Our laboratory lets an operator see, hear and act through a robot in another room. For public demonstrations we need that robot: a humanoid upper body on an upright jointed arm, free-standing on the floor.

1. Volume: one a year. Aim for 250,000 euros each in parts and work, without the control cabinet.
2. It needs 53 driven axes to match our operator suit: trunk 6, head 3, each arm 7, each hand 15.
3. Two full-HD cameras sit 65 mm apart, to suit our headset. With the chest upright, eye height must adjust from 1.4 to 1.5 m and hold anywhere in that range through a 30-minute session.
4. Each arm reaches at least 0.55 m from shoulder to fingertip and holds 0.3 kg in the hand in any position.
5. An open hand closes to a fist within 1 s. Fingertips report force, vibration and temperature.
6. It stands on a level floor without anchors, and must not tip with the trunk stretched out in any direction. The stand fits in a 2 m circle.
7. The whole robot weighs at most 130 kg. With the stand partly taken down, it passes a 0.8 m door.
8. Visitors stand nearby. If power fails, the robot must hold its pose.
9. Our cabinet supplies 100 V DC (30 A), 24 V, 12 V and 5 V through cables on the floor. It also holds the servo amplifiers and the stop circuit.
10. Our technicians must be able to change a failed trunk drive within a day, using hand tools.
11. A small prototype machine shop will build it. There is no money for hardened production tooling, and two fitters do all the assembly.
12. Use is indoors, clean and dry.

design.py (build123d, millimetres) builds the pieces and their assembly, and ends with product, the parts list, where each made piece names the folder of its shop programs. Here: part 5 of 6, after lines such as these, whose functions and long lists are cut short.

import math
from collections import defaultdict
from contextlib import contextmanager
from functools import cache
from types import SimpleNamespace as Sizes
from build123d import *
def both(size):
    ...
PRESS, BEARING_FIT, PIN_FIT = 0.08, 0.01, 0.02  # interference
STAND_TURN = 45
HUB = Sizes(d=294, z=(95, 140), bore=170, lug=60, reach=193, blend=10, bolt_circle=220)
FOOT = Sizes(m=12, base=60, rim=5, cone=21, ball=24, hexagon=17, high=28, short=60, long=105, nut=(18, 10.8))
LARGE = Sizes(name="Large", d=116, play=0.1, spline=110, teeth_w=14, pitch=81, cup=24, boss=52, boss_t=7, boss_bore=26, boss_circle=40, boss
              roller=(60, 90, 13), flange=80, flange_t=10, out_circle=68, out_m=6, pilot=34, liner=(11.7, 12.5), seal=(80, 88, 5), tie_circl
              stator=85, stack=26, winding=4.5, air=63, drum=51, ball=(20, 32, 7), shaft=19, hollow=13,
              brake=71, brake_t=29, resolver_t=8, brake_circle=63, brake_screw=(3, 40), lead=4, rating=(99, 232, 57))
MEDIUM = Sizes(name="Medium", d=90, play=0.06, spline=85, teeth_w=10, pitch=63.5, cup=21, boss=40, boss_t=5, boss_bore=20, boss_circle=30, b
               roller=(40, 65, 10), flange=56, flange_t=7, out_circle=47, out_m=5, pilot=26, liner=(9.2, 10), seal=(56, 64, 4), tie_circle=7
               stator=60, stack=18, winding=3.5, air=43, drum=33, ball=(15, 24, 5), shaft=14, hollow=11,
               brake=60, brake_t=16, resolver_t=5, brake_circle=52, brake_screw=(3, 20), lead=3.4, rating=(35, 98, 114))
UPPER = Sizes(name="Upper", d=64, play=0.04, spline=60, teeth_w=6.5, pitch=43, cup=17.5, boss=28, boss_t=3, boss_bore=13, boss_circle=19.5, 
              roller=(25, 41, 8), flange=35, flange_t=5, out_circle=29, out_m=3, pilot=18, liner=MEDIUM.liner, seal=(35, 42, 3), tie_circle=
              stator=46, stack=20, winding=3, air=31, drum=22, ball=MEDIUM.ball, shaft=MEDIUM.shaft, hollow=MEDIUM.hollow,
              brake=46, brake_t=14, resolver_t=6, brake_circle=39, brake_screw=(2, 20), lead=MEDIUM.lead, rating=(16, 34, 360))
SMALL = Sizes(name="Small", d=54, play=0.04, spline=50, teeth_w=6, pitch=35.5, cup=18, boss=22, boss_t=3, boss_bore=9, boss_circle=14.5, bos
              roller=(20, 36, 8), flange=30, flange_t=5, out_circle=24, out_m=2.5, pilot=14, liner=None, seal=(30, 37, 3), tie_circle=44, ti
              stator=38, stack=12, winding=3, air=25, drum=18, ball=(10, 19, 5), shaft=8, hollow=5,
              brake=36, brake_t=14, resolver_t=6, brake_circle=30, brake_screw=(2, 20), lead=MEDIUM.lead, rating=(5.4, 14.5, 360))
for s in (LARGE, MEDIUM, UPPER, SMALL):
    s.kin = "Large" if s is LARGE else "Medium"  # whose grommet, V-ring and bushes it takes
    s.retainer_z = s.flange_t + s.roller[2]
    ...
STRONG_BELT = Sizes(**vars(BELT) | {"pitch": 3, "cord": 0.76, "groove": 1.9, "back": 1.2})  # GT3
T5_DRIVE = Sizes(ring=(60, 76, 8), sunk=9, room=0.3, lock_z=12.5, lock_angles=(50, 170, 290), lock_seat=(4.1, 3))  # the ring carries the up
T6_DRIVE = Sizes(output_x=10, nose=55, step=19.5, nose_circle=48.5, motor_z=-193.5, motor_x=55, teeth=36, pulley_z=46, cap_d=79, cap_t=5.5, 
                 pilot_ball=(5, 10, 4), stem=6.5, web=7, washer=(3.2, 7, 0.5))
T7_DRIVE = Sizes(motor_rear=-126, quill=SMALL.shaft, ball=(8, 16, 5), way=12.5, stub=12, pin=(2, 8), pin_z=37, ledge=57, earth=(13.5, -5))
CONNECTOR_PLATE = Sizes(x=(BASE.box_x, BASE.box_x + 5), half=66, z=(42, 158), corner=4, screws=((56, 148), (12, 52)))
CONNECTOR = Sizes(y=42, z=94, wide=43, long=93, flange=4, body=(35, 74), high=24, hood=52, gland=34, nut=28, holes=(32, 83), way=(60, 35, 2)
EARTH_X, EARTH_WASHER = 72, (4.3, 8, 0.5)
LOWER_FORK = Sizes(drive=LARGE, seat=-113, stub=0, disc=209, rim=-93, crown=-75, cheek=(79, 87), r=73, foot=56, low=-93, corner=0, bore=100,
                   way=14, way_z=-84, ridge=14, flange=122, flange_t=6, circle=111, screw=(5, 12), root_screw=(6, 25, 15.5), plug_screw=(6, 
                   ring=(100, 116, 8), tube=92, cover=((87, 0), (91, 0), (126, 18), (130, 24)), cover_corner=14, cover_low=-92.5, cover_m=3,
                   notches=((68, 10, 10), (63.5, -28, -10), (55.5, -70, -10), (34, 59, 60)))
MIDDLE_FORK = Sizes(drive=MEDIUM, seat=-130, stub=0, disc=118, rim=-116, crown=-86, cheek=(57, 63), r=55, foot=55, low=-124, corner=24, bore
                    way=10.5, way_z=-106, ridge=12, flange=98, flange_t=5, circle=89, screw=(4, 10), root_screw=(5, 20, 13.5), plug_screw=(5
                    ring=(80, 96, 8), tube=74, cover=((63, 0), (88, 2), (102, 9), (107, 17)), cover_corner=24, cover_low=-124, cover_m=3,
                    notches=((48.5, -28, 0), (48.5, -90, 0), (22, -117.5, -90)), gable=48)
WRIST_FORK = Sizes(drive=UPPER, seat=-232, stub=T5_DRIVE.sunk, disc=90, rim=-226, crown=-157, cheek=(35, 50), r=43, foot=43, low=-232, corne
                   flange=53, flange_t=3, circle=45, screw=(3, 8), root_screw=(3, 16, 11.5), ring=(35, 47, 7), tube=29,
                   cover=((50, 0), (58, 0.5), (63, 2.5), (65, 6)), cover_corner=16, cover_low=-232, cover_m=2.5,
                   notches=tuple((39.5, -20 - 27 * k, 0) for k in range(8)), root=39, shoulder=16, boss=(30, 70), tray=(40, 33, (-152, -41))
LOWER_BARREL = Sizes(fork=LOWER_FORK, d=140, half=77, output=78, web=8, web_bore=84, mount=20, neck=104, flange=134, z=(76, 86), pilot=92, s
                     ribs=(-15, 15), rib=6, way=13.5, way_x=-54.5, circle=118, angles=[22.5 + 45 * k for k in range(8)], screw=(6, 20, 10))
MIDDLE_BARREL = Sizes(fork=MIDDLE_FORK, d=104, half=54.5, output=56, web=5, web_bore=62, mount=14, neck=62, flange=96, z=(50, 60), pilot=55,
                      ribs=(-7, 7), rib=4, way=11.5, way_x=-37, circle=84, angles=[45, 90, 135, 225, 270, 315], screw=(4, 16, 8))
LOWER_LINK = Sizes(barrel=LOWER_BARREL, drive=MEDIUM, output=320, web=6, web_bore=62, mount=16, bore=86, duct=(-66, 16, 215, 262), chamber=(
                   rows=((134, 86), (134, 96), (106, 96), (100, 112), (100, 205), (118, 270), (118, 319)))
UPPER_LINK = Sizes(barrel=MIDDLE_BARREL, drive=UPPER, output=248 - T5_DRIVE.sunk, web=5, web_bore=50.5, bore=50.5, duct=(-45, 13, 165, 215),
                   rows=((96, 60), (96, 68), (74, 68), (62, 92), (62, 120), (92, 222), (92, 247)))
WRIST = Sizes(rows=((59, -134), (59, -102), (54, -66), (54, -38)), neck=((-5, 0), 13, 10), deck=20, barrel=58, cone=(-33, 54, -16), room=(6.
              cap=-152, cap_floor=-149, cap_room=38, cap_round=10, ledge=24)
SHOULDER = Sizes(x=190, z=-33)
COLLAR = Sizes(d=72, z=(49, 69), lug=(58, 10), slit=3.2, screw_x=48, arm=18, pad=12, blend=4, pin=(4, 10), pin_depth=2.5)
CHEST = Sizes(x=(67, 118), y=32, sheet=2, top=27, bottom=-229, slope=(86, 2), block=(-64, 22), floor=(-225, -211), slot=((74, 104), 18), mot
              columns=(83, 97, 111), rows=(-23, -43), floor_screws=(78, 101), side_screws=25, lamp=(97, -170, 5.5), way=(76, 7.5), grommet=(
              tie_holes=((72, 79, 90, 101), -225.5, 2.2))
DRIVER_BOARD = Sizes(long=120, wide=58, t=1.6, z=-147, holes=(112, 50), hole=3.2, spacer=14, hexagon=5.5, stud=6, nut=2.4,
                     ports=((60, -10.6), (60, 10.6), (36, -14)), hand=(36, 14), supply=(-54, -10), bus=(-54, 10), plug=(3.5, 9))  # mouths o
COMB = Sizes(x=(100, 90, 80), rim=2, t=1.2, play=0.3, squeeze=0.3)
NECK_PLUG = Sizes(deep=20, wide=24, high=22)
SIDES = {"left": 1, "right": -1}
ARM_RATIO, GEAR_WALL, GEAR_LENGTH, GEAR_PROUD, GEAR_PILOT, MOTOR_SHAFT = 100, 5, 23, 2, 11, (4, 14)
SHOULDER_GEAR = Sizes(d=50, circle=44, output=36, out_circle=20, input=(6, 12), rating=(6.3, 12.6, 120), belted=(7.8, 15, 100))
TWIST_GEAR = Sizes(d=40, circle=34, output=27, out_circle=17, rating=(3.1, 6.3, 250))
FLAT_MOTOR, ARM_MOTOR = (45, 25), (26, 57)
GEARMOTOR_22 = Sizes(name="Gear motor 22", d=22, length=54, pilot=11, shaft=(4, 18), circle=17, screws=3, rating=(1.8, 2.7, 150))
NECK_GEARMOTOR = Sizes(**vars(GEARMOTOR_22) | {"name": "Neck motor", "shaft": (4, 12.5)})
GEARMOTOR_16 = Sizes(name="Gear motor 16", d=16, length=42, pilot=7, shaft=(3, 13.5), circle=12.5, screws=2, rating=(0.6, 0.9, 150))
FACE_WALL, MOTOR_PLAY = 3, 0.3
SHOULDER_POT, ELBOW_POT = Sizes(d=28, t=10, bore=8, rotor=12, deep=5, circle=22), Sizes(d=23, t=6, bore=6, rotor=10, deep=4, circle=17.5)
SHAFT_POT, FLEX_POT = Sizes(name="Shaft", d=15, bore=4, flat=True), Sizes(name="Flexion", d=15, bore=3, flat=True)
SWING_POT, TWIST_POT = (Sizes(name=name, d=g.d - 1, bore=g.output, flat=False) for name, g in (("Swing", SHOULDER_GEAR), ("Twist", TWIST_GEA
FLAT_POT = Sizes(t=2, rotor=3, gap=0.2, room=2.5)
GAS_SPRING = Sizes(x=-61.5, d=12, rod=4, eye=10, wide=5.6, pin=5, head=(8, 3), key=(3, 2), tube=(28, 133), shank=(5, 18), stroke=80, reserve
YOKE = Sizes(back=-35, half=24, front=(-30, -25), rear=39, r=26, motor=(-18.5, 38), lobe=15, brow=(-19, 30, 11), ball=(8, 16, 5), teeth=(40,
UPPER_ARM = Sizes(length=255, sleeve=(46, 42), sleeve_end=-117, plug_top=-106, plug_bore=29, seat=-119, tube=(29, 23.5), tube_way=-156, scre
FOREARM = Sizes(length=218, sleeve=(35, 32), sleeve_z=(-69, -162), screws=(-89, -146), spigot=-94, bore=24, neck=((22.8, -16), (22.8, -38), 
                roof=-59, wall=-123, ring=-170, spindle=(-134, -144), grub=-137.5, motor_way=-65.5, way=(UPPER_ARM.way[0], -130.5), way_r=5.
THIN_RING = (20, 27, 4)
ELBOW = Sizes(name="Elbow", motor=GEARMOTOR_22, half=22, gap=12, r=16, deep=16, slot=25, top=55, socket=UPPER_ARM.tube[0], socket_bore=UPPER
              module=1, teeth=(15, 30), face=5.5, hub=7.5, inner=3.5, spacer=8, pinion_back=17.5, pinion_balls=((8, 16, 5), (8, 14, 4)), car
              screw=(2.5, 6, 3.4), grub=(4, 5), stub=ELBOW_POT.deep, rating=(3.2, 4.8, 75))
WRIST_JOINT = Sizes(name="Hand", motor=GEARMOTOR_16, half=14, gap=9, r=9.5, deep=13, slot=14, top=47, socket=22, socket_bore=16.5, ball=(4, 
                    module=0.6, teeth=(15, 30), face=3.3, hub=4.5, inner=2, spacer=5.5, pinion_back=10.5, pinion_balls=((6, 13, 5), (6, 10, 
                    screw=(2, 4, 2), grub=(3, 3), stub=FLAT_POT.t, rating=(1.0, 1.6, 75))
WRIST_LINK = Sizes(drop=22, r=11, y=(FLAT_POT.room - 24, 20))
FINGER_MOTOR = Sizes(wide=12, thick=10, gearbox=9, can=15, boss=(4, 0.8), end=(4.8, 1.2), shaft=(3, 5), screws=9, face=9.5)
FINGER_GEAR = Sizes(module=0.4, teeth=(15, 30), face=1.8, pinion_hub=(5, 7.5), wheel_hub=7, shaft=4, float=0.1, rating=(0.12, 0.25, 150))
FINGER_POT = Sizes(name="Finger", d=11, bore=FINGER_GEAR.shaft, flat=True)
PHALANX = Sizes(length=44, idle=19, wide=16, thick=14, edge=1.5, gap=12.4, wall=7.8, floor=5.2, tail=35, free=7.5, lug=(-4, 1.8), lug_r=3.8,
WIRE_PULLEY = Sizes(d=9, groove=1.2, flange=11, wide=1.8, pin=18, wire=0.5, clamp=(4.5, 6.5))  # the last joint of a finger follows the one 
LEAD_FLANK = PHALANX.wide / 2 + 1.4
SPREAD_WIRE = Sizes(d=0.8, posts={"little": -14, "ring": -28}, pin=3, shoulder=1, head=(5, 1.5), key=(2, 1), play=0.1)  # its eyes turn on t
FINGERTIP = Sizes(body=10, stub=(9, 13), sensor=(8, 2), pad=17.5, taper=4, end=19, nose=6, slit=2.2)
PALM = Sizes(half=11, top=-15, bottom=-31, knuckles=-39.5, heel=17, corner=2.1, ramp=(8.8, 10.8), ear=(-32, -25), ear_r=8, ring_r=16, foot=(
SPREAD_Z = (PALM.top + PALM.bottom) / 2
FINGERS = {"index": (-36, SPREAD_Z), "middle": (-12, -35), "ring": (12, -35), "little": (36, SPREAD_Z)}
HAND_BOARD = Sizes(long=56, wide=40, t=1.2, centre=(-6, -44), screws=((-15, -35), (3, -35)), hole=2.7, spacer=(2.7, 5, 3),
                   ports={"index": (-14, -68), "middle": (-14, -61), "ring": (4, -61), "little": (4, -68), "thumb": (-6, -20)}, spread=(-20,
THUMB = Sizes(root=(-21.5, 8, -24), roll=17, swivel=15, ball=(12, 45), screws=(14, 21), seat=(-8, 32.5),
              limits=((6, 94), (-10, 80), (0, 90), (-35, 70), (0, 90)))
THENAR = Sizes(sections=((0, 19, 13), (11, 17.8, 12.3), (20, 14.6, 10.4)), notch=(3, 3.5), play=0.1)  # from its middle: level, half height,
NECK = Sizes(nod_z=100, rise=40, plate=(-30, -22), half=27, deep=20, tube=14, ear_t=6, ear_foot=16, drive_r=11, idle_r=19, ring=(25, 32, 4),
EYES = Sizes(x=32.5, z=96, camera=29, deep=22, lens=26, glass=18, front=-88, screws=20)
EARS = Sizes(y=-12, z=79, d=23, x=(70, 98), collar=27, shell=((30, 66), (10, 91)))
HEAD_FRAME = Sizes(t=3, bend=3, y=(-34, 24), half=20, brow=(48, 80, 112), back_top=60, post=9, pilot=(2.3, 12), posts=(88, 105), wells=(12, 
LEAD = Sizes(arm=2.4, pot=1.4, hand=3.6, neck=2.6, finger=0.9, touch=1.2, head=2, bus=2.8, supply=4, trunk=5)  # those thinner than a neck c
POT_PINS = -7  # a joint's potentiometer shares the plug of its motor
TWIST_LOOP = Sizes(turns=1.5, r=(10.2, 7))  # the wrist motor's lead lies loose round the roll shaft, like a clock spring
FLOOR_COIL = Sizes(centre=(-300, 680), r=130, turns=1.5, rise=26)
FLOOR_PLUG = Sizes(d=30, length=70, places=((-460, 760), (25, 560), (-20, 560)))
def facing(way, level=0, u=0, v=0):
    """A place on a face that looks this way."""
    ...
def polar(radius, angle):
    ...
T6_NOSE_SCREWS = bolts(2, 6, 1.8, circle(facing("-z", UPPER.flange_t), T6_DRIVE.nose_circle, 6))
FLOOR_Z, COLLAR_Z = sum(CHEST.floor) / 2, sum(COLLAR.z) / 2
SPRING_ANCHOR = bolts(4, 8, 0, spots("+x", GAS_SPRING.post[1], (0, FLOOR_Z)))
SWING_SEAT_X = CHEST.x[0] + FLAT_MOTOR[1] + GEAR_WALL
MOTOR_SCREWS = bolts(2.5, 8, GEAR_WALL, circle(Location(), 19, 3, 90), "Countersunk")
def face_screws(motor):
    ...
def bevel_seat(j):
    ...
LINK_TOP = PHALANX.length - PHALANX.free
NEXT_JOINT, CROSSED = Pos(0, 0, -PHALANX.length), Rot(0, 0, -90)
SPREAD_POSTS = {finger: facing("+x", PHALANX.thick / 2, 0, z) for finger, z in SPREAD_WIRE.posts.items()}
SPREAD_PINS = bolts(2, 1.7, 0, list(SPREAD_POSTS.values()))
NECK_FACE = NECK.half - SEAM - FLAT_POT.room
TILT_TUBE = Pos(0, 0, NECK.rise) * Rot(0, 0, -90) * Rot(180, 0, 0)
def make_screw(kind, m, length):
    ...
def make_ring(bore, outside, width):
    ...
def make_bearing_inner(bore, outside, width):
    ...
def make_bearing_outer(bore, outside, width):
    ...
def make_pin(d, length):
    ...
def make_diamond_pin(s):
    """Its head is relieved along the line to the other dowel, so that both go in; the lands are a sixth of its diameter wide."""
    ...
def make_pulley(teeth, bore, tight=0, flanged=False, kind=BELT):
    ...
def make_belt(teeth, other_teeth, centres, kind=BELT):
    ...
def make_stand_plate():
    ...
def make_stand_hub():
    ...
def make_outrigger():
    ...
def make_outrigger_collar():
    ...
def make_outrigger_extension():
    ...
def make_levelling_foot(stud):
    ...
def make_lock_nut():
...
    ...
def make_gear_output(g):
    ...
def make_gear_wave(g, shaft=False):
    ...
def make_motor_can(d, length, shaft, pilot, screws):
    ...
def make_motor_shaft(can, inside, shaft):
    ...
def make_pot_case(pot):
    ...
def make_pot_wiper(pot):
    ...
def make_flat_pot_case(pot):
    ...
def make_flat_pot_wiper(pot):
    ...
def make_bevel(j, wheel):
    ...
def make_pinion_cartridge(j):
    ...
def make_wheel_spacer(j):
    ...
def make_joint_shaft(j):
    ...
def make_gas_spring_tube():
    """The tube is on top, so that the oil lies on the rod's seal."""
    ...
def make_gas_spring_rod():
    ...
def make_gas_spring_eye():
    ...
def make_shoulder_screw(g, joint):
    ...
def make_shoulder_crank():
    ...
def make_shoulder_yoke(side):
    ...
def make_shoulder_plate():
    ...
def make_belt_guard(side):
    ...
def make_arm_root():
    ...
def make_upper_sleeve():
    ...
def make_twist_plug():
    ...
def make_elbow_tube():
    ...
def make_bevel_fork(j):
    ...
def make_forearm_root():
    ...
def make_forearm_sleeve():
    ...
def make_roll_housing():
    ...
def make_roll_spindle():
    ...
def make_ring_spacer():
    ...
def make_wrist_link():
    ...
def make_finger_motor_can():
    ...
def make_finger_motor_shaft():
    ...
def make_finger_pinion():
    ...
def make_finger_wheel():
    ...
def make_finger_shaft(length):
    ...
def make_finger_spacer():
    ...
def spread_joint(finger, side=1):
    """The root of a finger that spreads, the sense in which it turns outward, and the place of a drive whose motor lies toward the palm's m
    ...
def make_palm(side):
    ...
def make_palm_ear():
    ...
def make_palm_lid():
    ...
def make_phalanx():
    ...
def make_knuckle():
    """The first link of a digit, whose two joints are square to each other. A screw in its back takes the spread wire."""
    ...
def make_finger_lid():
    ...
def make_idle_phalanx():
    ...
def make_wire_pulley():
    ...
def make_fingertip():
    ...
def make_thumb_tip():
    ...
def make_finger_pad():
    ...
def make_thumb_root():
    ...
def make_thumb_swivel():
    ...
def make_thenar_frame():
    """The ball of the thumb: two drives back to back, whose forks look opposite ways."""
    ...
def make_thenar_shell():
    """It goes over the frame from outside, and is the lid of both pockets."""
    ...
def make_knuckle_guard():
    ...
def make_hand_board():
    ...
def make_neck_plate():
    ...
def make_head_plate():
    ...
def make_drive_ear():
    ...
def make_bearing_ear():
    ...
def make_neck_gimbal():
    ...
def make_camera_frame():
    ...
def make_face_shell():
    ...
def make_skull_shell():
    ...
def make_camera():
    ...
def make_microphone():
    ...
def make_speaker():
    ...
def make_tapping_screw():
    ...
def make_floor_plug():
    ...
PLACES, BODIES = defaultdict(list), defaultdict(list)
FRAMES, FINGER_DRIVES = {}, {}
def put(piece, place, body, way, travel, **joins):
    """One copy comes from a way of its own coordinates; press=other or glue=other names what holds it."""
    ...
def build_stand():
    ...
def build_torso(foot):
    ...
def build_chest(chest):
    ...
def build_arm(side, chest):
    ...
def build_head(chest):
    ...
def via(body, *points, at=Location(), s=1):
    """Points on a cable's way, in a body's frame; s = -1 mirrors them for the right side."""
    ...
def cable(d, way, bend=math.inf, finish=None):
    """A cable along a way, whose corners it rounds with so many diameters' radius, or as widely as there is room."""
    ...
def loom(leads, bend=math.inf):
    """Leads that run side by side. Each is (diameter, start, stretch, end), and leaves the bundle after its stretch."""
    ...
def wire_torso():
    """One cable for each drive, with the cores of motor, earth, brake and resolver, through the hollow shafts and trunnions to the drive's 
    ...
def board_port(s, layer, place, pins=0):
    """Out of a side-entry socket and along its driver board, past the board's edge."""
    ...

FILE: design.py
def wire_arm(side):
    s, u, f, ports = SIDES[side], UPPER_ARM, FOREARM, DRIVER_BOARD.ports
    (x, z), back = CHEST.grommet, PALM.half + HAND_BOARD.spacer[2] + HAND_BOARD.t
    on = lambda link, *points: via(f"{side} {link}", *points, s=s)
    port = lambda layer, k, pins=0: board_port(s, layer, ports[k], pins)
    count, (wide, narrow) = round(8 * TWIST_LOOP.turns), TWIST_LOOP.r
    spiral = [stop for k in range(1, count) for stop in via(f"{side} {'forearm' if 2 * k < count else 'wrist'}", (*polar(wide + (narrow - wide) * k / count, 90 + 45 * k), f.way[1]))]
    swing, twist, roll = SWING_SEAT_X + GEAR_LENGTH + FLAT_POT.t / 2, u.seat - GEAR_LENGTH - FLAT_POT.t / 2, f.wall - FACE_WALL - FLAT_POT.t / 2
    deviation, flexion = WRIST_JOINT.half + FLAT_POT.t / 2, WRIST_LINK.y[0] - FLAT_POT.t / 2
    loop = lambda k: on("wrist", (26 + 4 * k, 14 - 5 * k, -200), (36 + 3 * k, 4 - 4 * k, -228)) + on("hand", *[(back + high, HAND_BOARD.centre[0], HAND_BOARD.trunks[k] + up) for high, up in ((14, 4), (HAND_BOARD.plug, 0))])
    cable(LEAD.arm, port(2, 0) + via("chest", (CHEST.way[0], 0, z + 6), (CHEST.way[0], 0, SHOULDER.z - FLAT_MOTOR[0] / 2), s=s), 3)
    cable(LEAD.pot, port(2, 0, POT_PINS) + via("chest", (x, 18, z), (x, 46, z), (swing + 2, 46, SHOULDER.z), (swing, SWING_POT.d / 2, SHOULDER.z), s=s), 6)
    loom([
        (LEAD.arm, port(1, 0), via("chest", (x, 22, z), (x, 56, z), (88, 91, -72), (82, 92, 16), (100, 87, 38), (128, 72, 38), (148, 66, 20), s=s), on("shoulder", (-40, 30, 46), (-42, -12, 38), (-32, -12, 38))),
        (LEAD.pot, port(1, 0, POT_PINS), [], on("shoulder", (-42, 30, 40), (-40, -20, 42), (-36, -38, 38), (-10, -35, 10))),
        (LEAD.arm, port(0, 0), on("shoulder", (-34, 66, 20), (-24, 68, -15)) + on("upper arm", (-8, 52, -42)), on("upper arm", (0, 36, u.way[1]), (0, 6, u.way[1]), (0, 6, u.seat + GEAR_WALL + ARM_MOTOR[1]))),
        (LEAD.pot, port(0, 0, POT_PINS), on("upper arm", (-14, 30, -72), (-20, 30, -112)), on("upper arm", (0, 30, twist), (0, TWIST_POT.d / 2, twist))),
        (LEAD.arm, port(1, 1), on("elbow", (-8, 32, -144)), on("elbow", (0, 24, u.tube_way), (0, 4, u.tube_way), (0, 4, bevel_seat(ELBOW).position.Z + ELBOW.motor.length - u.length))),
        (LEAD.pot, port(1, 1, POT_PINS), on("elbow", (0, 22, -190), (0, 23, -222)), via(f"{side} elbow", (25, 24, -236), (25, 8, 8 - u.length))),
        (LEAD.arm, port(1, 2), on("elbow", (-28 * (s > 0), 44, -247)) + on("forearm", (-48 * (s > 0), 42, -28), (-6, 28, -52)), on("forearm", (0, 26, f.motor_way), (0, 4, f.motor_way), (0, 4, f.wall + GEARMOTOR_22.length))),
        (LEAD.pot, port(1, 2, POT_PINS), on("forearm", (4, 23, -92), (4, 24, -116)), on("forearm", (0, 26, f.way[1] + 1), (0, 11, f.way[1] + 1), (0, SHAFT_POT.d / 2, roll))),
        (LEAD.arm, port(0, 1), [], on("forearm", (0, 26, f.way[1]), (0, wide, f.way[1])) + spiral
         + on("wrist", (0, -f.way_r, f.way[1]), (0, -f.way_r, f.spindle[1]), (0, -f.way_r / 2, bevel_seat(WRIST_JOINT).position.Z + WRIST_JOINT.motor.length - f.length))),
        (LEAD.pot, port(0, 1, POT_PINS), on("forearm", (8, 22, -150), (14, 21, -172)), via(f"{side} wrist", (deviation + 1, 20, -200), (deviation, SHAFT_POT.d / 2, -f.length))),
        (LEAD.pot, port(0, 2, POT_PINS), [], on("wrist", (24, 8, -194), (20, -20, -206)) + on("wrist link", (0, flexion, -6), (0, flexion, FLEX_POT.d / 2 - WRIST_LINK.drop))),
        (LEAD.arm, port(0, 2), [], on("wrist", (4, 34, -205)) + on("wrist link", (0, 44, -WRIST_LINK.drop), (0, WRIST_LINK.y[1] + 1, -WRIST_LINK.drop))),
        *[(LEAD.hand, board_port(s, layer, DRIVER_BOARD.hand), [], loop(layer)) for layer in range(3)],
    ], 12)
    for finger in FINGERS:
        wire_finger(side, finger)
    wire_thumb(side)
    wire_spread(side)


def hand_port(side, place, *way):
    """Out of a socket of the hand board, and on by points whose x counts from the board's face."""
    back = PALM.half + HAND_BOARD.spacer[2] + HAND_BOARD.t
    return via(f"{side} hand", *[(back + x, y, z) for x, y, z in ((HAND_BOARD.plug, *place), (HAND_BOARD.plug + 3, *place), *way)], s=SIDES[side])


def motor_lead(joint, *way, side=1):
    """The end of a finger motor's lead, in its pocket's frame: in behind the motor, from the link's back or from the open side."""
    (body, seat, _), m = FINGER_DRIVES[joint], FINGER_MOTOR
    tail = m.face + m.gearbox + m.can
    return via(body, *(way or [(9, 0, tail + 0.7), (4.4, 0, tail + 0.7)]), (side * 3.7, 0, tail), at=seat)


def pot_lead(joint, side=1):
    (body, _, cell), y = FINGER_DRIVES[joint], (FLAT_POT.t - PHALANX.gap) / 2
    return via(body, (10, y, 0), (FINGER_POT.d / 2, y, 0), at=cell, s=side)


def past_joint(joint, side):
    """Leads dip to a joint's axis on the flank toward the thumb, so that bending does not pull them."""
    (body, seat, _), x, y = FINGER_DRIVES[joint], PHALANX.thick / 2 + 2, -side * LEAD_FLANK
    return via(body, (x, y, 5), at=seat) + via(joint, (-2, y, 2), (-2, y, -2), (x, y, -5))


def link_leads(joint, start, before):
    """The leads of a link's motor and potentiometer."""
    body, seat, _ = FINGER_DRIVES[joint]
    return [(LEAD.finger, start, [*before, *via(body, (9, 0, LINK_TOP + 1), at=seat)], motor_lead(joint)),
            (LEAD.finger, start, via(body, (8.5, 0, 8), at=seat), pot_lead(joint))]


def sensor_lead(tip):
    t = FINGERTIP
    return via(tip, *[(x, 0, -t.stub[1] - t.sensor[1] / 2) for x in (t.pad / 2 + 1, t.sensor[0] / 2)])


def wire_finger(side, finger):
    """Leads run along the backs of the links. A steel wire goes from its clamp round both pulleys in a figure of eight, is clamped at the tip, and returns."""
    s, w, (first, second, tip), y = SIDES[side], WIRE_PULLEY, (f"{side} {finger} {k}" for k in (1, 2, 3)), FINGERS[finger][0]
    edge = HAND_BOARD.centre[1] - HAND_BOARD.long / 2
    start, (knuckle, seat, _) = hand_port(side, HAND_BOARD.ports[finger], (6, y, edge - 2 if finger in ("middle", "ring") else edge + 10)), FINGER_DRIVES[first]
    cable(LEAD.finger, start + via(knuckle, (10.5, 3 * s, 5), (10.5, 3 * s, 30), at=seat) + motor_lead(first), 6)
    cable(LEAD.finger, start + pot_lead(first), 6)
    leads = link_leads(second, start, past_joint(first, s))
    if finger == "index":
        for k, colour in enumerate(("#d8d4cc plastic", "#b0584c plastic")):
            cable(LEAD.touch, start + via(first, (34, 0, -12 + 2 * k), (50 + 2 * k, 0, -32)) + via(tip, (42, 0, -2 * k), (20, 0, -7)) + sensor_lead(tip), finish=colour)
    else:
        leads.append((LEAD.finger, start, past_joint(second, s)[:2] + via(tip, (-2, -s * LEAD_FLANK, -2), (9, -s * LEAD_FLANK, -5)), sensor_lead(tip)))
    loom(leads)
    for face, rise in ((1, w.wire / 2), (-1, w.groove - w.wire / 2)):
        level, r = s * (PHALANX.wide / 2 + rise), w.d / 2 + w.wire
        clamp = Vector(w.clamp) + Vector(polar(face * (2 + w.wire) / 2, -35))
        wrap = lambda face, way: [(u, level, way * v) for u, v in (polar(r, a) for a in ((10, -25) if face > 0 else (110, 145, 180, 210)))]
        cable(w.wire, via(first, (clamp.X, s * (PHALANX.wide + w.wire) / 2, clamp.Y), *wrap(face, 1), at=NEXT_JOINT) + via(second, (0, level, -PHALANX.idle / 2))
              + via(tip, *wrap(-face, -1)[::-1], (2 * w.clamp[0] - clamp.X, s * (PHALANX.wide + w.wire) / 2, clamp.Y - 2 * w.clamp[1])), finish="bright steel")


def wire_thumb(side):
    """The thumb's leads go round the heel of the hand, along the root, over the ball, and down the back of its links."""
    s, (root, rear, front, middle, tip) = SIDES[side], (f"{side} thumb {k + 1}" for k in range(5))
    start, (hand, seat, _) = hand_port(side, HAND_BOARD.ports["thumb"], (7, 30, -12), (-2, 42, -10), (-28, 50, -16)), FINGER_DRIVES[root]
    tail, crest = PHALANX.tail - 0.8, THUMB.ball[0] / 2 + THENAR.sections[0][1] + 2
    into_ball = [(-15, 0, tail), (-4.4, 0, tail)]
    loom([
        (LEAD.finger, start, via(hand, (4, 0, LINK_TOP + 6), at=seat), motor_lead(root, (3.7, 0, LINK_TOP + 2))),
        (LEAD.finger, start, via(hand, (-10, 0, LINK_TOP + 4), (-9.5, 0, 8), at=seat), pot_lead(root, -1)),
        (LEAD.finger, start, via(root, (-10, 0, -2), (-8, -11 * s, -9)), pot_lead(rear, -s)),
        (LEAD.finger, start, [], via(root, (-11, 0, -8)) + motor_lead(rear, (-12, 0, 2), (-16, 0, THUMB.ball[1] / 2), *into_ball, side=-1)),
        (LEAD.finger, start, via(rear, (crest - 3, 0, 4)), motor_lead(front, *into_ball, side=-1)),
        (LEAD.finger, start, via(rear, (crest + 1, 0, 14), (crest + 1, 0, 34)), pot_lead(front, -s)),
        *link_leads(middle, start, via(rear, (crest - 4, 9 * s, THUMB.ball[1])) + via(front, (11.5, 0, 0))), *link_leads(tip, start, past_joint(middle, s)),
        (LEAD.finger, start, past_joint(tip, s), sensor_lead(tip)),
    ], 6)


def wire_spread(side):
    """The leads of the two motors in the palm go over the board's upper edge. A link of spring wire, with an eye at each end, takes the ring finger along with the little one, on twice the lever."""
    s, w, top = SIDES[side], SPREAD_WIRE, PALM.top + 3
    under = PALM.half + (PALM.lid + HAND_BOARD.spacer[2]) / 2
    for finger, port in (("index", HAND_BOARD.ports["index"]), ("little", HAND_BOARD.spread)):
        way, (_, sense, _) = math.copysign(1, FINGERS[finger][0]), spread_joint(finger, s)
        start, tail = hand_port(side, port, (7, port[0], top)), abs(FINGERS[finger][0]) - FINGER_MOTOR.face - FINGER_MOTOR.gearbox - FINGER_MOTOR.can
        cable(LEAD.finger, start + via(f"{side} hand", (under, way, top), (under, way, SPREAD_Z), (4, way, SPREAD_Z), (3.7, way * tail, SPREAD_Z), s=s), 3)
        cable(LEAD.finger, start + via(f"{side} hand", (under + 2, FINGERS[finger][0], top), s=s) + pot_lead(f"{side} {finger} spread", -sense), 6)
    posts, r, eyes = [(f"{side} {finger} spread", post) for finger, post in SPREAD_POSTS.items()], (w.pin + w.play + w.d) / 2, []
    eye = [polar(r / math.cos(math.pi / 8), angle) for angle in range(315, 0, -45)] + [(r + w.d, 0)]
    for (body, post), (other, far) in zip(posts, posts[::-1]):
        toward = ((FRAMES[body] * post).inverse() * FRAMES[other] * far).position
        eyes.append(via(body, *[(u, v, w.shoulder / 2) for u, v in eye], at=post * Rot(0, 0, math.degrees(math.atan2(toward.Y, toward.X)))))
    cable(w.d, eyes[0] + eyes[1][::-1], r / w.d, "bright steel")


def wire_head():
    """Each lead makes a free loop behind the neck, which pays out as the head turns."""
    h, plug = HEAD_FRAME, -COLLAR.d / 2 - NECK_PLUG.deep
    start = lambda k: via("chest", (plug + 5 + 2.5 * k, 0, COLLAR.z[1]), (plug + 5 + 2.5 * k, 0, COLLAR.z[1] + 10))
    eye = lambda x: via("head", (x, -5, EYES.z), (x, h.y[0], EYES.z))
    ear = lambda s: via("head", (45, EARS.y, EARS.z), (EARS.x[0], EARS.y, EARS.z), s=s)
    ends = [via("head", (-28, -38, h.speaker[2]), (-h.speaker[0] / 2, -38, h.speaker[2])), ear(-1), eye(-EYES.x), eye(EYES.x), ear(1)]
    throat = via("chest", (-48, 8, 92), (-48, 85, 88), (-42, 100, 122), (-38, 45, 124)) + via("head", (-28, 20, 4), (-28, 10, 50))
    loom([(LEAD.head, start(k), throat * (k == 0), end) for k, end in enumerate(ends)], 12)
    rear, pot = NECK_FACE - FACE_WALL - GEARMOTOR_22.length, NECK_FACE + FLAT_POT.t / 2
    for y, tube, bow, way in ((-3, Location(), (-80, 10, 122), [(-20, 42, 4), (pot, 34, 4)]), (3, TILT_TUBE, (-60, 70, 126), [(-24, -44, 12), (pot, -30, 12)])):
        loop = lambda rise: via("chest", (plug, y, COLLAR_Z), (plug - 14, y, COLLAR_Z), (plug - 20 - y, 90, 84), (plug - 20 - y, 100, 116), bow, at=Pos(0, 0, rise))
        cable(LEAD.head, loop(0) + via("gimbal", (rear - 22, 0, 0), (rear, 0, 0), at=tube))
        cable(LEAD.pot, loop(5) + via("gimbal", *way, (pot, math.copysign(SHAFT_POT.d / 2, way[1][1]), 0), at=tube))
    x, z = CHEST.grommet
    for place, apart in zip(DRIVER_BOARD.ports[:0:-1], both(LEAD.neck / 2)):
        down = via("chest", (plug + 6 + apart, NECK_PLUG.wide / 2, COLLAR_Z), (plug, 96, 56), (-72, 98, -70), (-x, 60, z), (-x, 20, z), at=Pos(apart, 0, 0))
        cable(LEAD.neck, board_port(-1, 2, place) + down[::-1], 8)

def wire_floor():
    """Supply and bus of each driver board, and the head's trunk, hang behind the column; they and the torso's two cables end in plugs for the cabinet."""
    unturn = Rot(0, 0, -STAND_TURN)
    floor = lambda *points: via("stand", *points, at=unturn)
    ends = [floor((x, y - 70, FLOOR_PLUG.d / 2), (x, y, FLOOR_PLUG.d / 2)) for x, y in FLOOR_PLUG.places]
    c, count = FLOOR_COIL, round(6 * FLOOR_COIL.turns)
    coil = [Vector(*c.centre, FLOOR_PLUG.d / 2 + c.rise * k / 6) + Vector(polar(c.r, -60 - 60 * k)) for k in range(count)]
    drop = via("upper link", (25, 85, 40), (45, 100, -90)) + floor((75, 480, 330), (60, 560, 90), *coil) + ends[0]
    leads = [(LEAD.trunk, via("chest", (-42, NECK_PLUG.wide / 2, COLLAR_Z), (-42, 108, 62), (-50, 110, 10), (-78, 108, -100), (-60, 90, -330)), drop, [])]
    for s in SIDES.values():
        for k, (layer, port) in enumerate((layer, port) for layer in range(3) for port in (DRIVER_BOARD.supply, DRIVER_BOARD.bus)):
            x, y = COMB.x[layer], -s * port[1]
            under = via("chest", (x, y, CHEST.floor[1] + 4), (x, y, CHEST.floor[1] - 3), (x, y, -250), (x + 6 - 5 * (k % 3), y + 15, -300 - 6 * k), (50 + 4 * k, 70, -385 - 5 * k), s=s)
            leads.append((LEAD.bus if port is DRIVER_BOARD.bus else LEAD.supply, board_port(s, layer, port) + under, [], []))
    loom(leads, 30)
    mouth, level = CONNECTOR_PLATE.x[1] + CONNECTOR.high + CONNECTOR.hood, HUB.z[1] + CONNECTOR.z
    for k, y in enumerate(both(CONNECTOR.y)):
        bow = floor((300 - 45 * k, 400 - 20 * k, 190), (240 - 35 * k, 640 - 40 * k, 150), (90 - 10 * k, 790 - 50 * k, 120), (-50 - 30 * k, 640, 60), (-70 - 30 * k, 470, 25))
        cable(CONNECTOR.cable, via("stand", (mouth, y, level), (mouth + 130, y, level)) + bow + ends[1 + k])
    for x, y in FLOOR_PLUG.places:
        put("Floor plug", facing("+y", y, x, FLOOR_PLUG.d / 2), "stand", "+z", 30)


def wire_robot():
    wire_torso()
    for side in SIDES:
        wire_arm(side)
    wire_head()
    wire_floor()


def show():
    def arms(**angles):
        return {f"{side} {axis}": angle for side in SIDES for axis, angle in angles.items()}

    def hands(grip, spread):
        thumb = {"thumb 1": 0.5 * grip, "thumb 2": 0.6 * grip, "thumb 3": 0.4 * grip, "thumb 4": 0.3 * grip - spread, "thumb 5": 0.6 * grip}
        return arms(**{f"{finger} {k}": grip for finger in FINGERS for k in (1, 2)}, **thumb, **{"index spread": spread, "little spread": spread})

    moves = [{"T7": 35, "tilt": 9, "nod": -8, **arms(A1=20, A2=30, A4=80), **hands(0, 12)},
             {"T2": 25, "T4": -15, "T6": 12, "T7": 4, "nod": 20, **arms(A1=55, A2=8, A4=55, A6=15, A7=-15)},
             {**arms(A7=10), **hands(35, 0)},
             {"T1": 25, "T2": 35, "T3": -12, "T4": -30, "T5": 25, "T6": 0, "T7": 20, "nod": 0, **arms(A1=40, A4=95, A6=0), "left A3": 25, "right A3": -15, "left A5": 60, "right A5": -80},
             {**arms(A1=70, A2=25, A4=40, A7=-20), **hands(0, 12), "tilt": 18}]
    return [{"move": move, "seconds": 1.2} for move in moves + [{joint: 0 for move in moves for joint in move}]]


def copies(name, piece):
    return [place * piece for place in PLACES[name]]


if __name__ == "__main__":
    trunk = build_torso(build_stand())
    build_chest(trunk)
    for which in SIDES:
        build_arm(which, trunk)
    build_head(trunk)
    wire_robot()

    assembly = Compound(children=[
        *copies("Stand plate", make_stand_plate()),  # Stand plate
        *copies("Stand hub", make_stand_hub()),  # Stand hub
        *copies("Outrigger", make_outrigger()),  # Outrigger
        *copies("Outrigger collar", make_outrigger_collar()),  # Outrigger collar
        *copies("Outrigger extension", make_outrigger_extension()),  # Outrigger extension
        *copies("Lock nut", make_lock_nut()),  # Lock nut
        *copies("Tube stopper", make_end_plug()),  # Tube stopper
        *copies("Plate foot", make_levelling_foot(FOOT.short)),  # Plate foot
        *copies("Outrigger foot", make_levelling_foot(FOOT.long)),  # Outrigger foot
        *copies("Large output flange", make_output_flange(LARGE)),  # Large output flange
        *copies("Large bearing retainer", make_bearing_retainer(LARGE)),  # Large bearing retainer
        *copies("Large seal ring", make_seal_ring(LARGE)),  # Large seal ring
        *copies("Large bearing housing", make_bearing_housing(LARGE)),  # Large bearing housing
        *copies("Large motor case", make_motor_case(LARGE)),  # Large motor case
        *copies("Large end shield", make_end_shield(LARGE)),  # Large end shield
        *copies("Large rotor shaft", make_rotor_shaft(LARGE)),  # Large rotor shaft
        *copies("Large harness tube", make_harness_tube(LARGE)),  # Large harness tube
        *copies("Large seal tube", make_seal_tube(LARGE)),  # Large seal tube
        *copies("Large lead grommet", make_lead_bush(LARGE)),  # Large lead grommet
        *copies("Large circular spline", make_circular_spline(LARGE)),  # Large circular spline
        *copies("Large flexspline", make_flexspline(LARGE)),  # Large flexspline
        *copies("Large wave generator", make_wave_generator(LARGE)),  # Large wave generator
        *copies("Large stator", make_stator(LARGE)),  # Large stator
        *copies("Large magnet rotor", make_magnet_rotor(LARGE)),  # Large magnet rotor
        *copies("Large brake body", make_brake_body(LARGE)),  # Large brake body
        *copies("Large brake disc", make_brake_disc(LARGE)),  # Large brake disc
        *copies("Large resolver stator", make_resolver_stator(LARGE)),  # Large resolver stator
        *copies("Large resolver rotor", make_resolver_rotor(LARGE)),  # Large resolver rotor
        *copies("Large lip seal", make_ring(*LARGE.seal)),  # Large lip seal
        *copies("Large output bearing inner", make_bearing_inner(*LARGE.roller)),  # Large output bearing inner
        *copies("Large output bearing outer", make_bearing_outer(*LARGE.roller)),  # Large output bearing outer
        *copies("Large rotor bearing inner", make_bearing_inner(*LARGE.ball)),  # Large rotor bearing inner
        *copies("Large rotor bearing outer", make_bearing_outer(*LARGE.ball)),  # Large rotor bearing outer
        *copies("Large V-ring", make_v_ring(LARGE)),  # Large V-ring
        *copies("Large tube bush", make_tube_bush(LARGE)),  # Large tube bush
        *copies("Medium output flange", make_output_flange(MEDIUM)),  # Medium output flange
        *copies("Medium bearing retainer", make_bearing_retainer(MEDIUM)),  # Medium bearing retainer
        *copies("Medium seal ring", make_seal_ring(MEDIUM)),  # Medium seal ring
        *copies("Medium bearing housing", make_bearing_housing(MEDIUM)),  # Medium bearing housing
        *copies("Medium motor case", make_motor_case(MEDIUM)),  # Medium motor case
        *copies("Medium end shield", make_end_shield(MEDIUM)),  # Medium end shield
        *copies("Medium rotor shaft", make_rotor_shaft(MEDIUM)),  # Medium rotor shaft
        *copies("Medium harness tube", make_harness_tube(MEDIUM)),  # Medium harness tube
        *copies("Medium seal tube", make_seal_tube(MEDIUM)),  # Medium seal tube
        *copies("Medium lead grommet", make_lead_bush(MEDIUM)),  # Medium lead grommet
        *copies("Medium circular spline", make_circular_spline(MEDIUM)),  # Medium circular spline
        *copies("Medium flexspline", make_flexspline(MEDIUM)),  # Medium flexspline
        *copies("Medium wave generator", make_wave_generator(MEDIUM)),  # Medium wave generator
        *copies("Medium stator", make_stator(MEDIUM)),  # Medium stator
        *copies("Medium magnet rotor", make_magnet_rotor(MEDIUM)),  # Medium magnet rotor
        *copies("Medium brake body", make_brake_body(MEDIUM)),  # Medium brake body
        *copies("Medium brake disc", make_brake_disc(MEDIUM)),  # Medium brake disc
        *copies("Medium resolver stator", make_resolver_stator(MEDIUM)),  # Medium resolver stator
        *copies("Medium resolver rotor", make_resolver_rotor(MEDIUM)),  # Medium resolver rotor
        *copies("Medium lip seal", make_ring(*MEDIUM.seal)),  # Medium lip seal
        *copies("Medium output bearing inner", make_bearing_inner(*MEDIUM.roller)),  # Medium output bearing inner
        *copies("Medium output bearing outer", make_bearing_outer(*MEDIUM.roller)),  # Medium output bearing outer
        *copies("Medium rotor bearing inner", make_bearing_inner(*MEDIUM.ball)),  # Medium rotor bearing inner
        *copies("Medium rotor bearing outer", make_bearing_outer(*MEDIUM.ball)),  # Medium rotor bearing outer
        *copies("Medium V-ring", make_v_ring(MEDIUM)),  # Medium V-ring
        *copies("Medium tube bush", make_tube_bush(MEDIUM)),  # Medium tube bush
        *copies("Upper output flange", make_output_flange(UPPER)),  # Upper output flange
        *copies("Upper bearing retainer", make_bearing_retainer(UPPER)),  # Upper bearing retainer
        *copies("Upper seal ring", make_seal_ring(UPPER)),  # Upper seal ring
        *copies("Upper bearing housing", make_bearing_housing(UPPER)),  # Upper bearing housing
        *copies("Upper motor case", make_motor_case(UPPER)),  # Upper motor case
        *copies("Upper end shield", make_end_shield(UPPER)),  # Upper end shield
        *copies("Upper rotor shaft", make_rotor_shaft(UPPER)),  # Upper rotor shaft
        *copies("Upper harness tube", make_harness_tube(UPPER)),  # Upper harness tube
        *copies("Upper circular spline", make_circular_spline(UPPER)),  # Upper circular spline
        *copies("Upper flexspline", make_flexspline(UPPER)),  # Upper flexspline
        *copies("Upper wave generator", make_wave_generator(UPPER)),  # Upper wave generator
        *copies("Upper stator", make_stator(UPPER)),  # Upper stator
        *copies("Upper magnet rotor", make_magnet_rotor(UPPER)),  # Upper magnet rotor
        *copies("Upper brake body", make_brake_body(UPPER)),  # Upper brake body
        *copies("Upper brake disc", make_brake_disc(UPPER)),  # Upper brake disc
        *copies("Upper resolver stator", make_resolver_stator(UPPER)),  # Upper resolver stator
        *copies("Upper resolver rotor", make_resolver_rotor(UPPER)),  # Upper resolver rotor
        *copies("Upper lip seal", make_ring(*UPPER.seal)),  # Upper lip seal
        *copies("Upper output bearing inner", make_bearing_inner(*UPPER.roller)),  # Upper output bearing inner
        *copies("Upper output bearing outer", make_bearing_outer(*UPPER.roller)),  # Upper output bearing outer
        *copies("Support bearing inner", make_bearing_inner(*T5_DRIVE.ring)),  # Support bearing inner
        *copies("Support bearing outer", make_bearing_outer(*T5_DRIVE.ring)),  # Support bearing outer
        *copies("Chest gear housing", make_chest_gear_housing()),  # Chest gear housing
        *copies("Chest seal ring", make_seal_ring(UPPER, T6_DRIVE.nose, T6_NOSE_SCREWS)),  # Chest seal ring
        *copies("Drive connector", make_drive_connector()),  # Drive connector
        *copies("Small output flange", make_output_flange(SMALL)),  # Small output flange
        *copies("Small bearing retainer", make_bearing_retainer(SMALL)),  # Small bearing retainer
        *copies("Small seal ring", make_seal_ring(SMALL)),  # Small seal ring
        *copies("Small motor case", make_motor_case(SMALL)),  # Small motor case
        *copies("Small end shield", make_end_shield(SMALL)),  # Small end shield
        *copies("Small rotor shaft", make_rotor_shaft(SMALL)),  # Small rotor shaft
        *copies("Small circular spline", make_circular_spline(SMALL)),  # Small circular spline
        *copies("Small flexspline", make_flexspline(SMALL)),  # Small flexspline
        *copies("Small wave generator", make_wave_generator(SMALL)),  # Small wave generator
        *copies("Small stator", make_stator(SMALL)),  # Small stator
        *copies("Small magnet rotor", make_magnet_rotor(SMALL)),  # Small magnet rotor
        *copies("Small brake body", make_brake_body(SMALL)),  # Small brake body
        *copies("Small brake disc", make_brake_disc(SMALL)),  # Small brake disc
        *copies("Small resolver stator", make_resolver_stator(SMALL)),  # Small resolver stator
        *copies("Small resolver rotor", make_resolver_rotor(SMALL)),  # Small resolver rotor
        *copies("Small lip seal", make_ring(*SMALL.seal)),  # Small lip seal
        *copies("Small output bearing inner", make_bearing_inner(*SMALL.roller)),  # Small output bearing inner
        *copies("Small output bearing outer", make_bearing_outer(*SMALL.roller)),  # Small output bearing outer
        *copies("Small rotor bearing inner", make_bearing_inner(*SMALL.ball)),  # Small rotor bearing inner
        *copies("Small rotor bearing outer", make_bearing_outer(*SMALL.ball)),  # Small rotor bearing outer
        *copies("Quill bearing inner", make_bearing_inner(*T7_DRIVE.ball)),  # Quill bearing inner
        *copies("Quill bearing outer", make_bearing_outer(*T7_DRIVE.ball)),  # Quill bearing outer
        *copies("Small painted housing", make_painted_housing()),  # Small painted housing
        *copies("Input cap", make_input_cap()),  # Input cap
        *copies("Input shaft", make_input_shaft()),  # Input shaft
        *copies("Quill shaft", make_quill_shaft()),  # Quill shaft
        *copies("Pilot bearing inner", make_bearing_inner(*T6_DRIVE.pilot_ball)),  # Pilot bearing inner
        *copies("Pilot bearing outer", make_bearing_outer(*T6_DRIVE.pilot_ball)),  # Pilot bearing outer
        *copies("Chest pulley", make_pulley(T6_DRIVE.teeth, UPPER.shaft, kind=STRONG_BELT)),  # Chest pulley
        *copies("Flanged chest pulley", make_pulley(T6_DRIVE.teeth, UPPER.shaft, flanged=True, kind=STRONG_BELT)),  # Flanged chest pulley
        *copies("Motor washer", make_ring(*T6_DRIVE.washer)),  # Motor washer
        *copies("Chest belt", make_belt(T6_DRIVE.teeth, T6_DRIVE.teeth, -T6_DRIVE.motor_z, STRONG_BELT)),  # Chest belt
        *copies("Base", make_base()),  # Base
        *copies("Lower fork", make_lower_fork()),  # Lower fork
        *copies("Middle fork", make_middle_fork()),  # Middle fork
        *copies("Wrist fork", make_wrist_fork()),  # Wrist fork
        *copies("Wrist body", make_wrist_body()),  # Wrist body
        *copies("Lower barrel", make_barrel(LOWER_BARREL)),  # Lower barrel
        *copies("Middle barrel", make_barrel(MIDDLE_BARREL)),  # Middle barrel
        *copies("Lower link", make_link(LOWER_LINK)),  # Lower link
        *copies("Upper link", make_link(UPPER_LINK)),  # Upper link
        *copies("Wrist cap", make_wrist_cap()),  # Wrist cap
        *copies("Lower drive cover", make_cover(LOWER_FORK)),  # Lower drive cover
        *copies("Lower cable cover", make_cover(LOWER_FORK, badge=True)),  # Lower cable cover
        *copies("Middle cover", make_cover(MIDDLE_FORK)),  # Middle cover
        *copies("Wrist cover", make_cover(WRIST_FORK)),  # Wrist cover
        *copies("Lower drive plug", make_drive_plug(LOWER_BARREL)),  # Lower drive plug
        *copies("Middle drive plug", make_drive_plug(MIDDLE_BARREL)),  # Middle drive plug
        *copies("Lower trunnion", make_trunnion(LOWER_FORK, LOWER_BARREL.half)),  # Lower trunnion
        *copies("Middle trunnion", make_trunnion(MIDDLE_FORK, MIDDLE_BARREL.half)),  # Middle trunnion
        *copies("Wrist trunnion", make_trunnion(WRIST_FORK, -WRIST.cone[0])),  # Wrist trunnion
        *copies("Lower pivot bearing inner", make_bearing_inner(*LOWER_FORK.ring)),  # Lower pivot bearing inner
        *copies("Lower pivot bearing outer", make_bearing_outer(*LOWER_FORK.ring)),  # Lower pivot bearing outer
        *copies("Middle pivot bearing inner", make_bearing_inner(*MIDDLE_FORK.ring)),  # Middle pivot bearing inner
        *copies("Middle pivot bearing outer", make_bearing_outer(*MIDDLE_FORK.ring)),  # Middle pivot bearing outer
        *copies("Wrist pivot bearing inner", make_bearing_inner(*WRIST_FORK.ring)),  # Wrist pivot bearing inner
        *copies("Wrist pivot bearing outer", make_bearing_outer(*WRIST_FORK.ring)),  # Wrist pivot bearing outer
        *copies("Earth washer", make_ring(*EARTH_WASHER)),  # Earth washer
        *copies("Earth lug", make_lug_lug()),  # Earth lug
        *copies("Connector plate", make_connector_plate()),  # Connector plate
        *copies("Connector socket", make_connector_socket()),  # Connector socket
        *copies("Connector hood", make_connector_hood()),  # Connector hood
        *copies("Connector gland", make_connector_gland()),  # Connector gland
        *copies("Chest collar", make_chest_collar()),  # Chest collar
        *copies("Chest bridge", make_chest_bridge()),  # Chest bridge
        *copies("Bridge spacer", make_bridge_spacer()),  # Bridge spacer
        *copies("Shoulder block", make_shoulder_block()),  # Shoulder block
        *copies("Chest floor", make_chest_floor()),  # Chest floor
        *copies("Front panel", make_chest_panel("-y")),  # Front panel
        *copies("Rear panel", make_chest_panel("+y")),  # Rear panel
        *copies("Cable comb", make_cable_comb()),  # Cable comb
        *copies("Side panel", make_side_panel()),  # Side panel
        *copies("Driver board", make_driver_board()),  # Driver board
        *copies("Board spacer", make_hexagon(DRIVER_BOARD.spacer, DRIVER_BOARD.stud)),  # Board spacer
        *copies("Grommet", make_rubber_grommet_grommet()),  # Grommet
        *copies("Board nut", make_hexagon(DRIVER_BOARD.nut)),  # Board nut
        *copies("Neck plug", make_neck_plug()),  # Neck plug
        *copies("Swing gear case", make_gear_case(SHOULDER_GEAR)),  # Swing gear case
        *copies("Swing gear output", make_gear_output(SHOULDER_GEAR)),  # Swing gear output
        *copies("Swing gear input", make_gear_wave(SHOULDER_GEAR)),  # Swing gear input
        *copies("Lift gear case", make_gear_case(SHOULDER_GEAR)),  # Lift gear case
        *copies("Lift gear output", make_gear_output(SHOULDER_GEAR)),  # Lift gear output
        *copies("Lift gear input", make_gear_wave(SHOULDER_GEAR, shaft=True)),  # Lift gear input
        *copies("Twist gear case", make_gear_case(TWIST_GEAR)),  # Twist gear case
        *copies("Twist gear output", make_gear_output(TWIST_GEAR)),  # Twist gear output
        *copies("Twist gear input", make_gear_wave(TWIST_GEAR)),  # Twist gear input
        *copies("Flat motor can", make_motor_can(*FLAT_MOTOR, MOTOR_SHAFT, GEAR_PILOT, MOTOR_SCREWS)),  # Flat motor can
        *copies("Flat motor shaft", make_motor_shaft(*FLAT_MOTOR, MOTOR_SHAFT)),  # Flat motor shaft
        *copies("Arm motor can", make_motor_can(*ARM_MOTOR, MOTOR_SHAFT, GEAR_PILOT, MOTOR_SCREWS)),  # Arm motor can
        *copies("Arm motor shaft", make_motor_shaft(*ARM_MOTOR, MOTOR_SHAFT)),  # Arm motor shaft
        *copies("Gear motor 22 can", make_motor_can(GEARMOTOR_22.d, GEARMOTOR_22.length, GEARMOTOR_22.shaft, GEARMOTOR_22.pilot, face_screws(GEARMOTOR_22))),  # Gear motor 22 can
        *copies("Gear motor 22 shaft", make_motor_shaft(GEARMOTOR_22.d, GEARMOTOR_22.length, GEARMOTOR_22.shaft)),  # Gear motor 22 shaft
        *copies("Neck motor can", make_motor_can(NECK_GEARMOTOR.d, NECK_GEARMOTOR.length, NECK_GEARMOTOR.shaft, NECK_GEARMOTOR.pilot, face_screws(NECK_GEARMOTOR))),  # Neck motor can
        *copies("Neck motor shaft", make_motor_shaft(NECK_GEARMOTOR.d, NECK_GEARMOTOR.length, NECK_GEARMOTOR.shaft)),  # Neck motor shaft
        *copies("Gear motor 16 can", make_motor_can(GEARMOTOR_16.d, GEARMOTOR_16.length, GEARMOTOR_16.shaft, GEARMOTOR_16.pilot, face_screws(GEARMOTOR_16))),  # Gear motor 16 can
        *copies("Gear motor 16 shaft", make_motor_shaft(GEARMOTOR_16.d, GEARMOTOR_16.length, GEARMOTOR_16.shaft)),  # Gear motor 16 shaft
        *copies("Shoulder potentiometer case", make_pot_case(SHOULDER_POT)),  # Shoulder potentiometer case
        *copies("Shoulder potentiometer wiper", make_pot_wiper(SHOULDER_POT)),  # Shoulder potentiometer wiper
        *copies("Elbow potentiometer case", make_pot_case(ELBOW_POT)),  # Elbow potentiometer case
        *copies("Elbow potentiometer wiper", make_pot_wiper(ELBOW_POT)),  # Elbow potentiometer wiper
        *copies("Shaft potentiometer case", make_flat_pot_case(SHAFT_POT)),  # Shaft potentiometer case
        *copies("Shaft potentiometer wiper", make_flat_pot_wiper(SHAFT_POT)),  # Shaft potentiometer wiper
        *copies("Flexion potentiometer case", make_flat_pot_case(FLEX_POT)),  # Flexion potentiometer case
        *copies("Flexion potentiometer wiper", make_flat_pot_wiper(FLEX_POT)),  # Flexion potentiometer wiper
        *copies("Swing potentiometer case", make_flat_pot_case(SWING_POT)),  # Swing potentiometer case
        *copies("Swing potentiometer wiper", make_flat_pot_wiper(SWING_POT)),  # Swing potentiometer wiper
        *copies("Twist potentiometer case", make_flat_pot_case(TWIST_POT)),  # Twist potentiometer case
        *copies("Twist potentiometer wiper", make_flat_pot_wiper(TWIST_POT)),  # Twist potentiometer wiper
        *copies("Elbow fork", make_bevel_fork(ELBOW)),  # Elbow fork
        *copies("Elbow pinion", make_bevel(ELBOW, wheel=False)),  # Elbow pinion
        *copies("Elbow bevel wheel", make_bevel(ELBOW, wheel=True)),  # Elbow bevel wheel
        *copies("Elbow shaft", make_joint_shaft(ELBOW)),  # Elbow shaft
        *copies("Elbow bearing inner", make_bearing_inner(*ELBOW.ball)),  # Elbow bearing inner
        *copies("Elbow bearing outer", make_bearing_outer(*ELBOW.ball)),  # Elbow bearing outer
        *copies("Elbow pinion cartridge", make_pinion_cartridge(ELBOW)),  # Elbow pinion cartridge
        *copies("Elbow pinion front bearing inner", make_bearing_inner(*ELBOW.pinion_balls[0])),  # Elbow pinion front bearing inner
        *copies("Elbow pinion front bearing outer", make_bearing_outer(*ELBOW.pinion_balls[0])),  # Elbow pinion front bearing outer
        *copies("Elbow pinion rear bearing inner", make_bearing_inner(*ELBOW.pinion_balls[1])),  # Elbow pinion rear bearing inner
        *copies("Elbow pinion rear bearing outer", make_bearing_outer(*ELBOW.pinion_balls[1])),  # Elbow pinion rear bearing outer
        *copies("Elbow wheel spacer", make_wheel_spacer(ELBOW)),  # Elbow wheel spacer
        *copies("Hand fork", make_bevel_fork(WRIST_JOINT)),  # Hand fork
        *copies("Hand pinion", make_bevel(WRIST_JOINT, wheel=False)),  # Hand pinion
        *copies("Hand bevel wheel", make_bevel(WRIST_JOINT, wheel=True)),  # Hand bevel wheel
        *copies("Hand shaft", make_joint_shaft(WRIST_JOINT)),  # Hand shaft
        *copies("Hand bearing inner", make_bearing_inner(*WRIST_JOINT.ball)),  # Hand bearing inner
        *copies("Hand bearing outer", make_bearing_outer(*WRIST_JOINT.ball)),  # Hand bearing outer
        *copies("Hand pinion cartridge", make_pinion_cartridge(WRIST_JOINT)),  # Hand pinion cartridge
        *copies("Hand pinion front bearing inner", make_bearing_inner(*WRIST_JOINT.pinion_balls[0])),  # Hand pinion front bearing inner
        *copies("Hand pinion front bearing outer", make_bearing_outer(*WRIST_JOINT.pinion_balls[0])),  # Hand pinion front bearing outer
        *copies("Hand pinion rear bearing inner", make_bearing_inner(*WRIST_JOINT.pinion_balls[1])),  # Hand pinion rear bearing inner
        *copies("Hand pinion rear bearing outer", make_bearing_outer(*WRIST_JOINT.pinion_balls[1])),  # Hand pinion rear bearing outer
        *copies("Hand wheel spacer", make_wheel_spacer(WRIST_JOINT)),  # Hand wheel spacer
        *copies("Shoulder bearing inner", make_bearing_inner(*YOKE.ball)),  # Shoulder bearing inner
        *copies("Shoulder bearing outer", make_bearing_outer(*YOKE.ball)),  # Shoulder bearing outer
        *copies("Thin bearing inner", make_bearing_inner(*THIN_RING)),  # Thin bearing inner
        *copies("Thin bearing outer", make_bearing_outer(*THIN_RING)),  # Thin bearing outer
        *copies("Gas spring tube", make_gas_spring_tube()),  # Gas spring tube
        *copies("Gas spring rod", make_gas_spring_rod()),  # Gas spring rod
        *copies("Gas spring eye", make_gas_spring_eye()),  # Gas spring eye
        *copies("Crank pin", make_shoulder_screw(GAS_SPRING, SPRING_ANCHOR)),  # Crank pin
        *copies("Anchor pin", make_shoulder_screw(GAS_SPRING, SPRING_ANCHOR)),  # Anchor pin
        *copies("Lift pulley", make_pulley(YOKE.teeth[0], SHOULDER_GEAR.input[0], PIN_FIT)),  # Lift pulley
        *copies("Motor pulley", make_pulley(YOKE.teeth[1], MOTOR_SHAFT[0], PIN_FIT, flanged=True)),  # Motor pulley
        *copies("Lift belt", make_belt(*YOKE.teeth, math.hypot(*YOKE.motor))),  # Lift belt
        *copies("Shoulder crank", make_shoulder_crank()),  # Shoulder crank
        *copies("Shoulder plate", make_shoulder_plate()),  # Shoulder plate
        *copies("Arm root", make_arm_root()),  # Arm root
        *copies("Twist plug", make_twist_plug()),  # Twist plug
        *copies("Elbow tube", make_elbow_tube()),  # Elbow tube
        *copies("Forearm root", make_forearm_root()),  # Forearm root
        *copies("Roll housing", make_roll_housing()),  # Roll housing
        *copies("Roll spindle", make_roll_spindle()),  # Roll spindle
        *copies("Wrist link", make_wrist_link()),  # Wrist link
        *copies("Upper sleeve", make_upper_sleeve()),  # Upper sleeve
        *copies("Forearm sleeve", make_forearm_sleeve()),  # Forearm sleeve
        *copies("Ring spacer", make_ring_spacer()),  # Ring spacer
        *copies("Left yoke", make_shoulder_yoke(1)),  # Left yoke
        *copies("Left belt guard", make_belt_guard(1)),  # Left belt guard
        *copies("Right yoke", make_shoulder_yoke(-1)),  # Right yoke
        *copies("Right belt guard", make_belt_guard(-1)),  # Right belt guard
        *copies("Left palm", make_palm(1)),  # Left palm
        *copies("Right palm", make_palm(-1)),  # Right palm
        *copies("Palm ear", make_palm_ear()),  # Palm ear
        *copies("Palm lid", make_palm_lid()),  # Palm lid
        *copies("Phalanx", make_phalanx()),  # Phalanx
        *copies("Knuckle", make_knuckle()),  # Knuckle
        *copies("Finger lid", make_finger_lid()),  # Finger lid
        *copies("Idle phalanx", make_idle_phalanx()),  # Idle phalanx
        *copies("Fingertip", make_fingertip()),  # Fingertip
        *copies("Thumb root", make_thumb_root()),  # Thumb root
        *copies("Thumb swivel", make_thumb_swivel()),  # Thumb swivel
        *copies("Thenar frame", make_thenar_frame()),  # Thenar frame
        *copies("Thenar shell", make_thenar_shell()),  # Thenar shell
        *copies("Thumb tip", make_thumb_tip()),  # Thumb tip
        *copies("Wire pulley", make_wire_pulley()),  # Wire pulley
        *copies("Finger pad", make_finger_pad()),  # Finger pad
        *copies("Knuckle guard", make_knuckle_guard()),  # Knuckle guard
        *copies("Hand board", make_hand_board()),  # Hand board
        *copies("Finger motor can", make_finger_motor_can()),  # Finger motor can
        *copies("Finger motor shaft", make_finger_motor_shaft()),  # Finger motor shaft
        *copies("Finger pinion", make_finger_pinion()),  # Finger pinion
        *copies("Finger wheel", make_finger_wheel()),  # Finger wheel
        *copies("Finger potentiometer case", make_flat_pot_case(FINGER_POT)),  # Finger potentiometer case
        *copies("Finger potentiometer wiper", make_flat_pot_wiper(FINGER_POT)),  # Finger potentiometer wiper
        *copies("Finger shaft", make_finger_shaft(PHALANX.wide)),  # Finger shaft
        *copies("Pulley shaft", make_finger_shaft(WIRE_PULLEY.pin)),  # Pulley shaft
        *copies("Finger spacer", make_finger_spacer()),  # Finger spacer
        *copies("Spread pin", make_shoulder_screw(SPREAD_WIRE, SPREAD_PINS)),  # Spread pin
        *copies("Finger pin", make_pin(FINGER_GEAR.shaft, WIRE_PULLEY.pin)),  # Finger pin
        *copies("Touch sensor", make_pin(*FINGERTIP.sensor)),  # Touch sensor
        *copies("Hand board spacer", make_ring(*HAND_BOARD.spacer)),  # Hand board spacer
        *copies("Neck plate", make_neck_plate()),  # Neck plate
        *copies("Head plate", make_head_plate()),  # Head plate
        *copies("Drive ear", make_drive_ear()),  # Drive ear
        *copies("Bearing ear", make_bearing_ear()),  # Bearing ear
        *copies("Neck gimbal", make_neck_gimbal()),  # Neck gimbal
        *copies("Camera frame", make_camera_frame()),  # Camera frame
        *copies("Face shell", make_face_shell()),  # Face shell
        *copies("Skull shell", make_skull_shell()),  # Skull shell
        *copies("Neck bearing inner", make_bearing_inner(*NECK.ring)),  # Neck bearing inner
        *copies("Neck bearing outer", make_bearing_outer(*NECK.ring)),  # Neck bearing outer

        *copies("Camera", make_camera()),  # Camera
        *copies("Microphone", make_microphone()),  # Microphone
        *copies("Speaker", make_speaker()),  # Speaker
        *copies("Face screw", make_tapping_screw()),  # Face screw
        *copies("Floor plug", make_floor_plug()),  # Floor plug
        *copies("Dowel 2x8", make_pin(2, 8)),  # Dowel 2x8
        *copies("Dowel 2.5x10", make_pin(2.5, 10)),  # Dowel 2.5x10
        *copies("Dowel 3x10", make_pin(3, 10)),  # Dowel 3x10
        *copies("Dowel 4x10", make_pin(4, 10)),  # Dowel 4x10
        *copies("Dowel 5x14", make_pin(5, 14)),  # Dowel 5x14
        *copies("Dowel 6x18", make_pin(6, 18)),  # Dowel 6x18
        *copies("Diamond pin 2.5x10", make_diamond_pin(SMALL)),  # Diamond pin 2.5x10
        *copies("Diamond pin 3x10", make_diamond_pin(UPPER)),  # Diamond pin 3x10
        *copies("Diamond pin 5x14", make_diamond_pin(MEDIUM)),  # Diamond pin 5x14
        *copies("Diamond pin 6x18", make_diamond_pin(LARGE)),  # Diamond pin 6x18
        *copies("Button screw M2x2.5", make_screw("Button", 2, 2.5)),  # Button screw M2x2.5
        *copies("Button screw M2.5x5", make_screw("Button", 2.5, 5)),  # Button screw M2.5x5
        *copies("Button screw M2.5x6", make_screw("Button", 2.5, 6)),  # Button screw M2.5x6
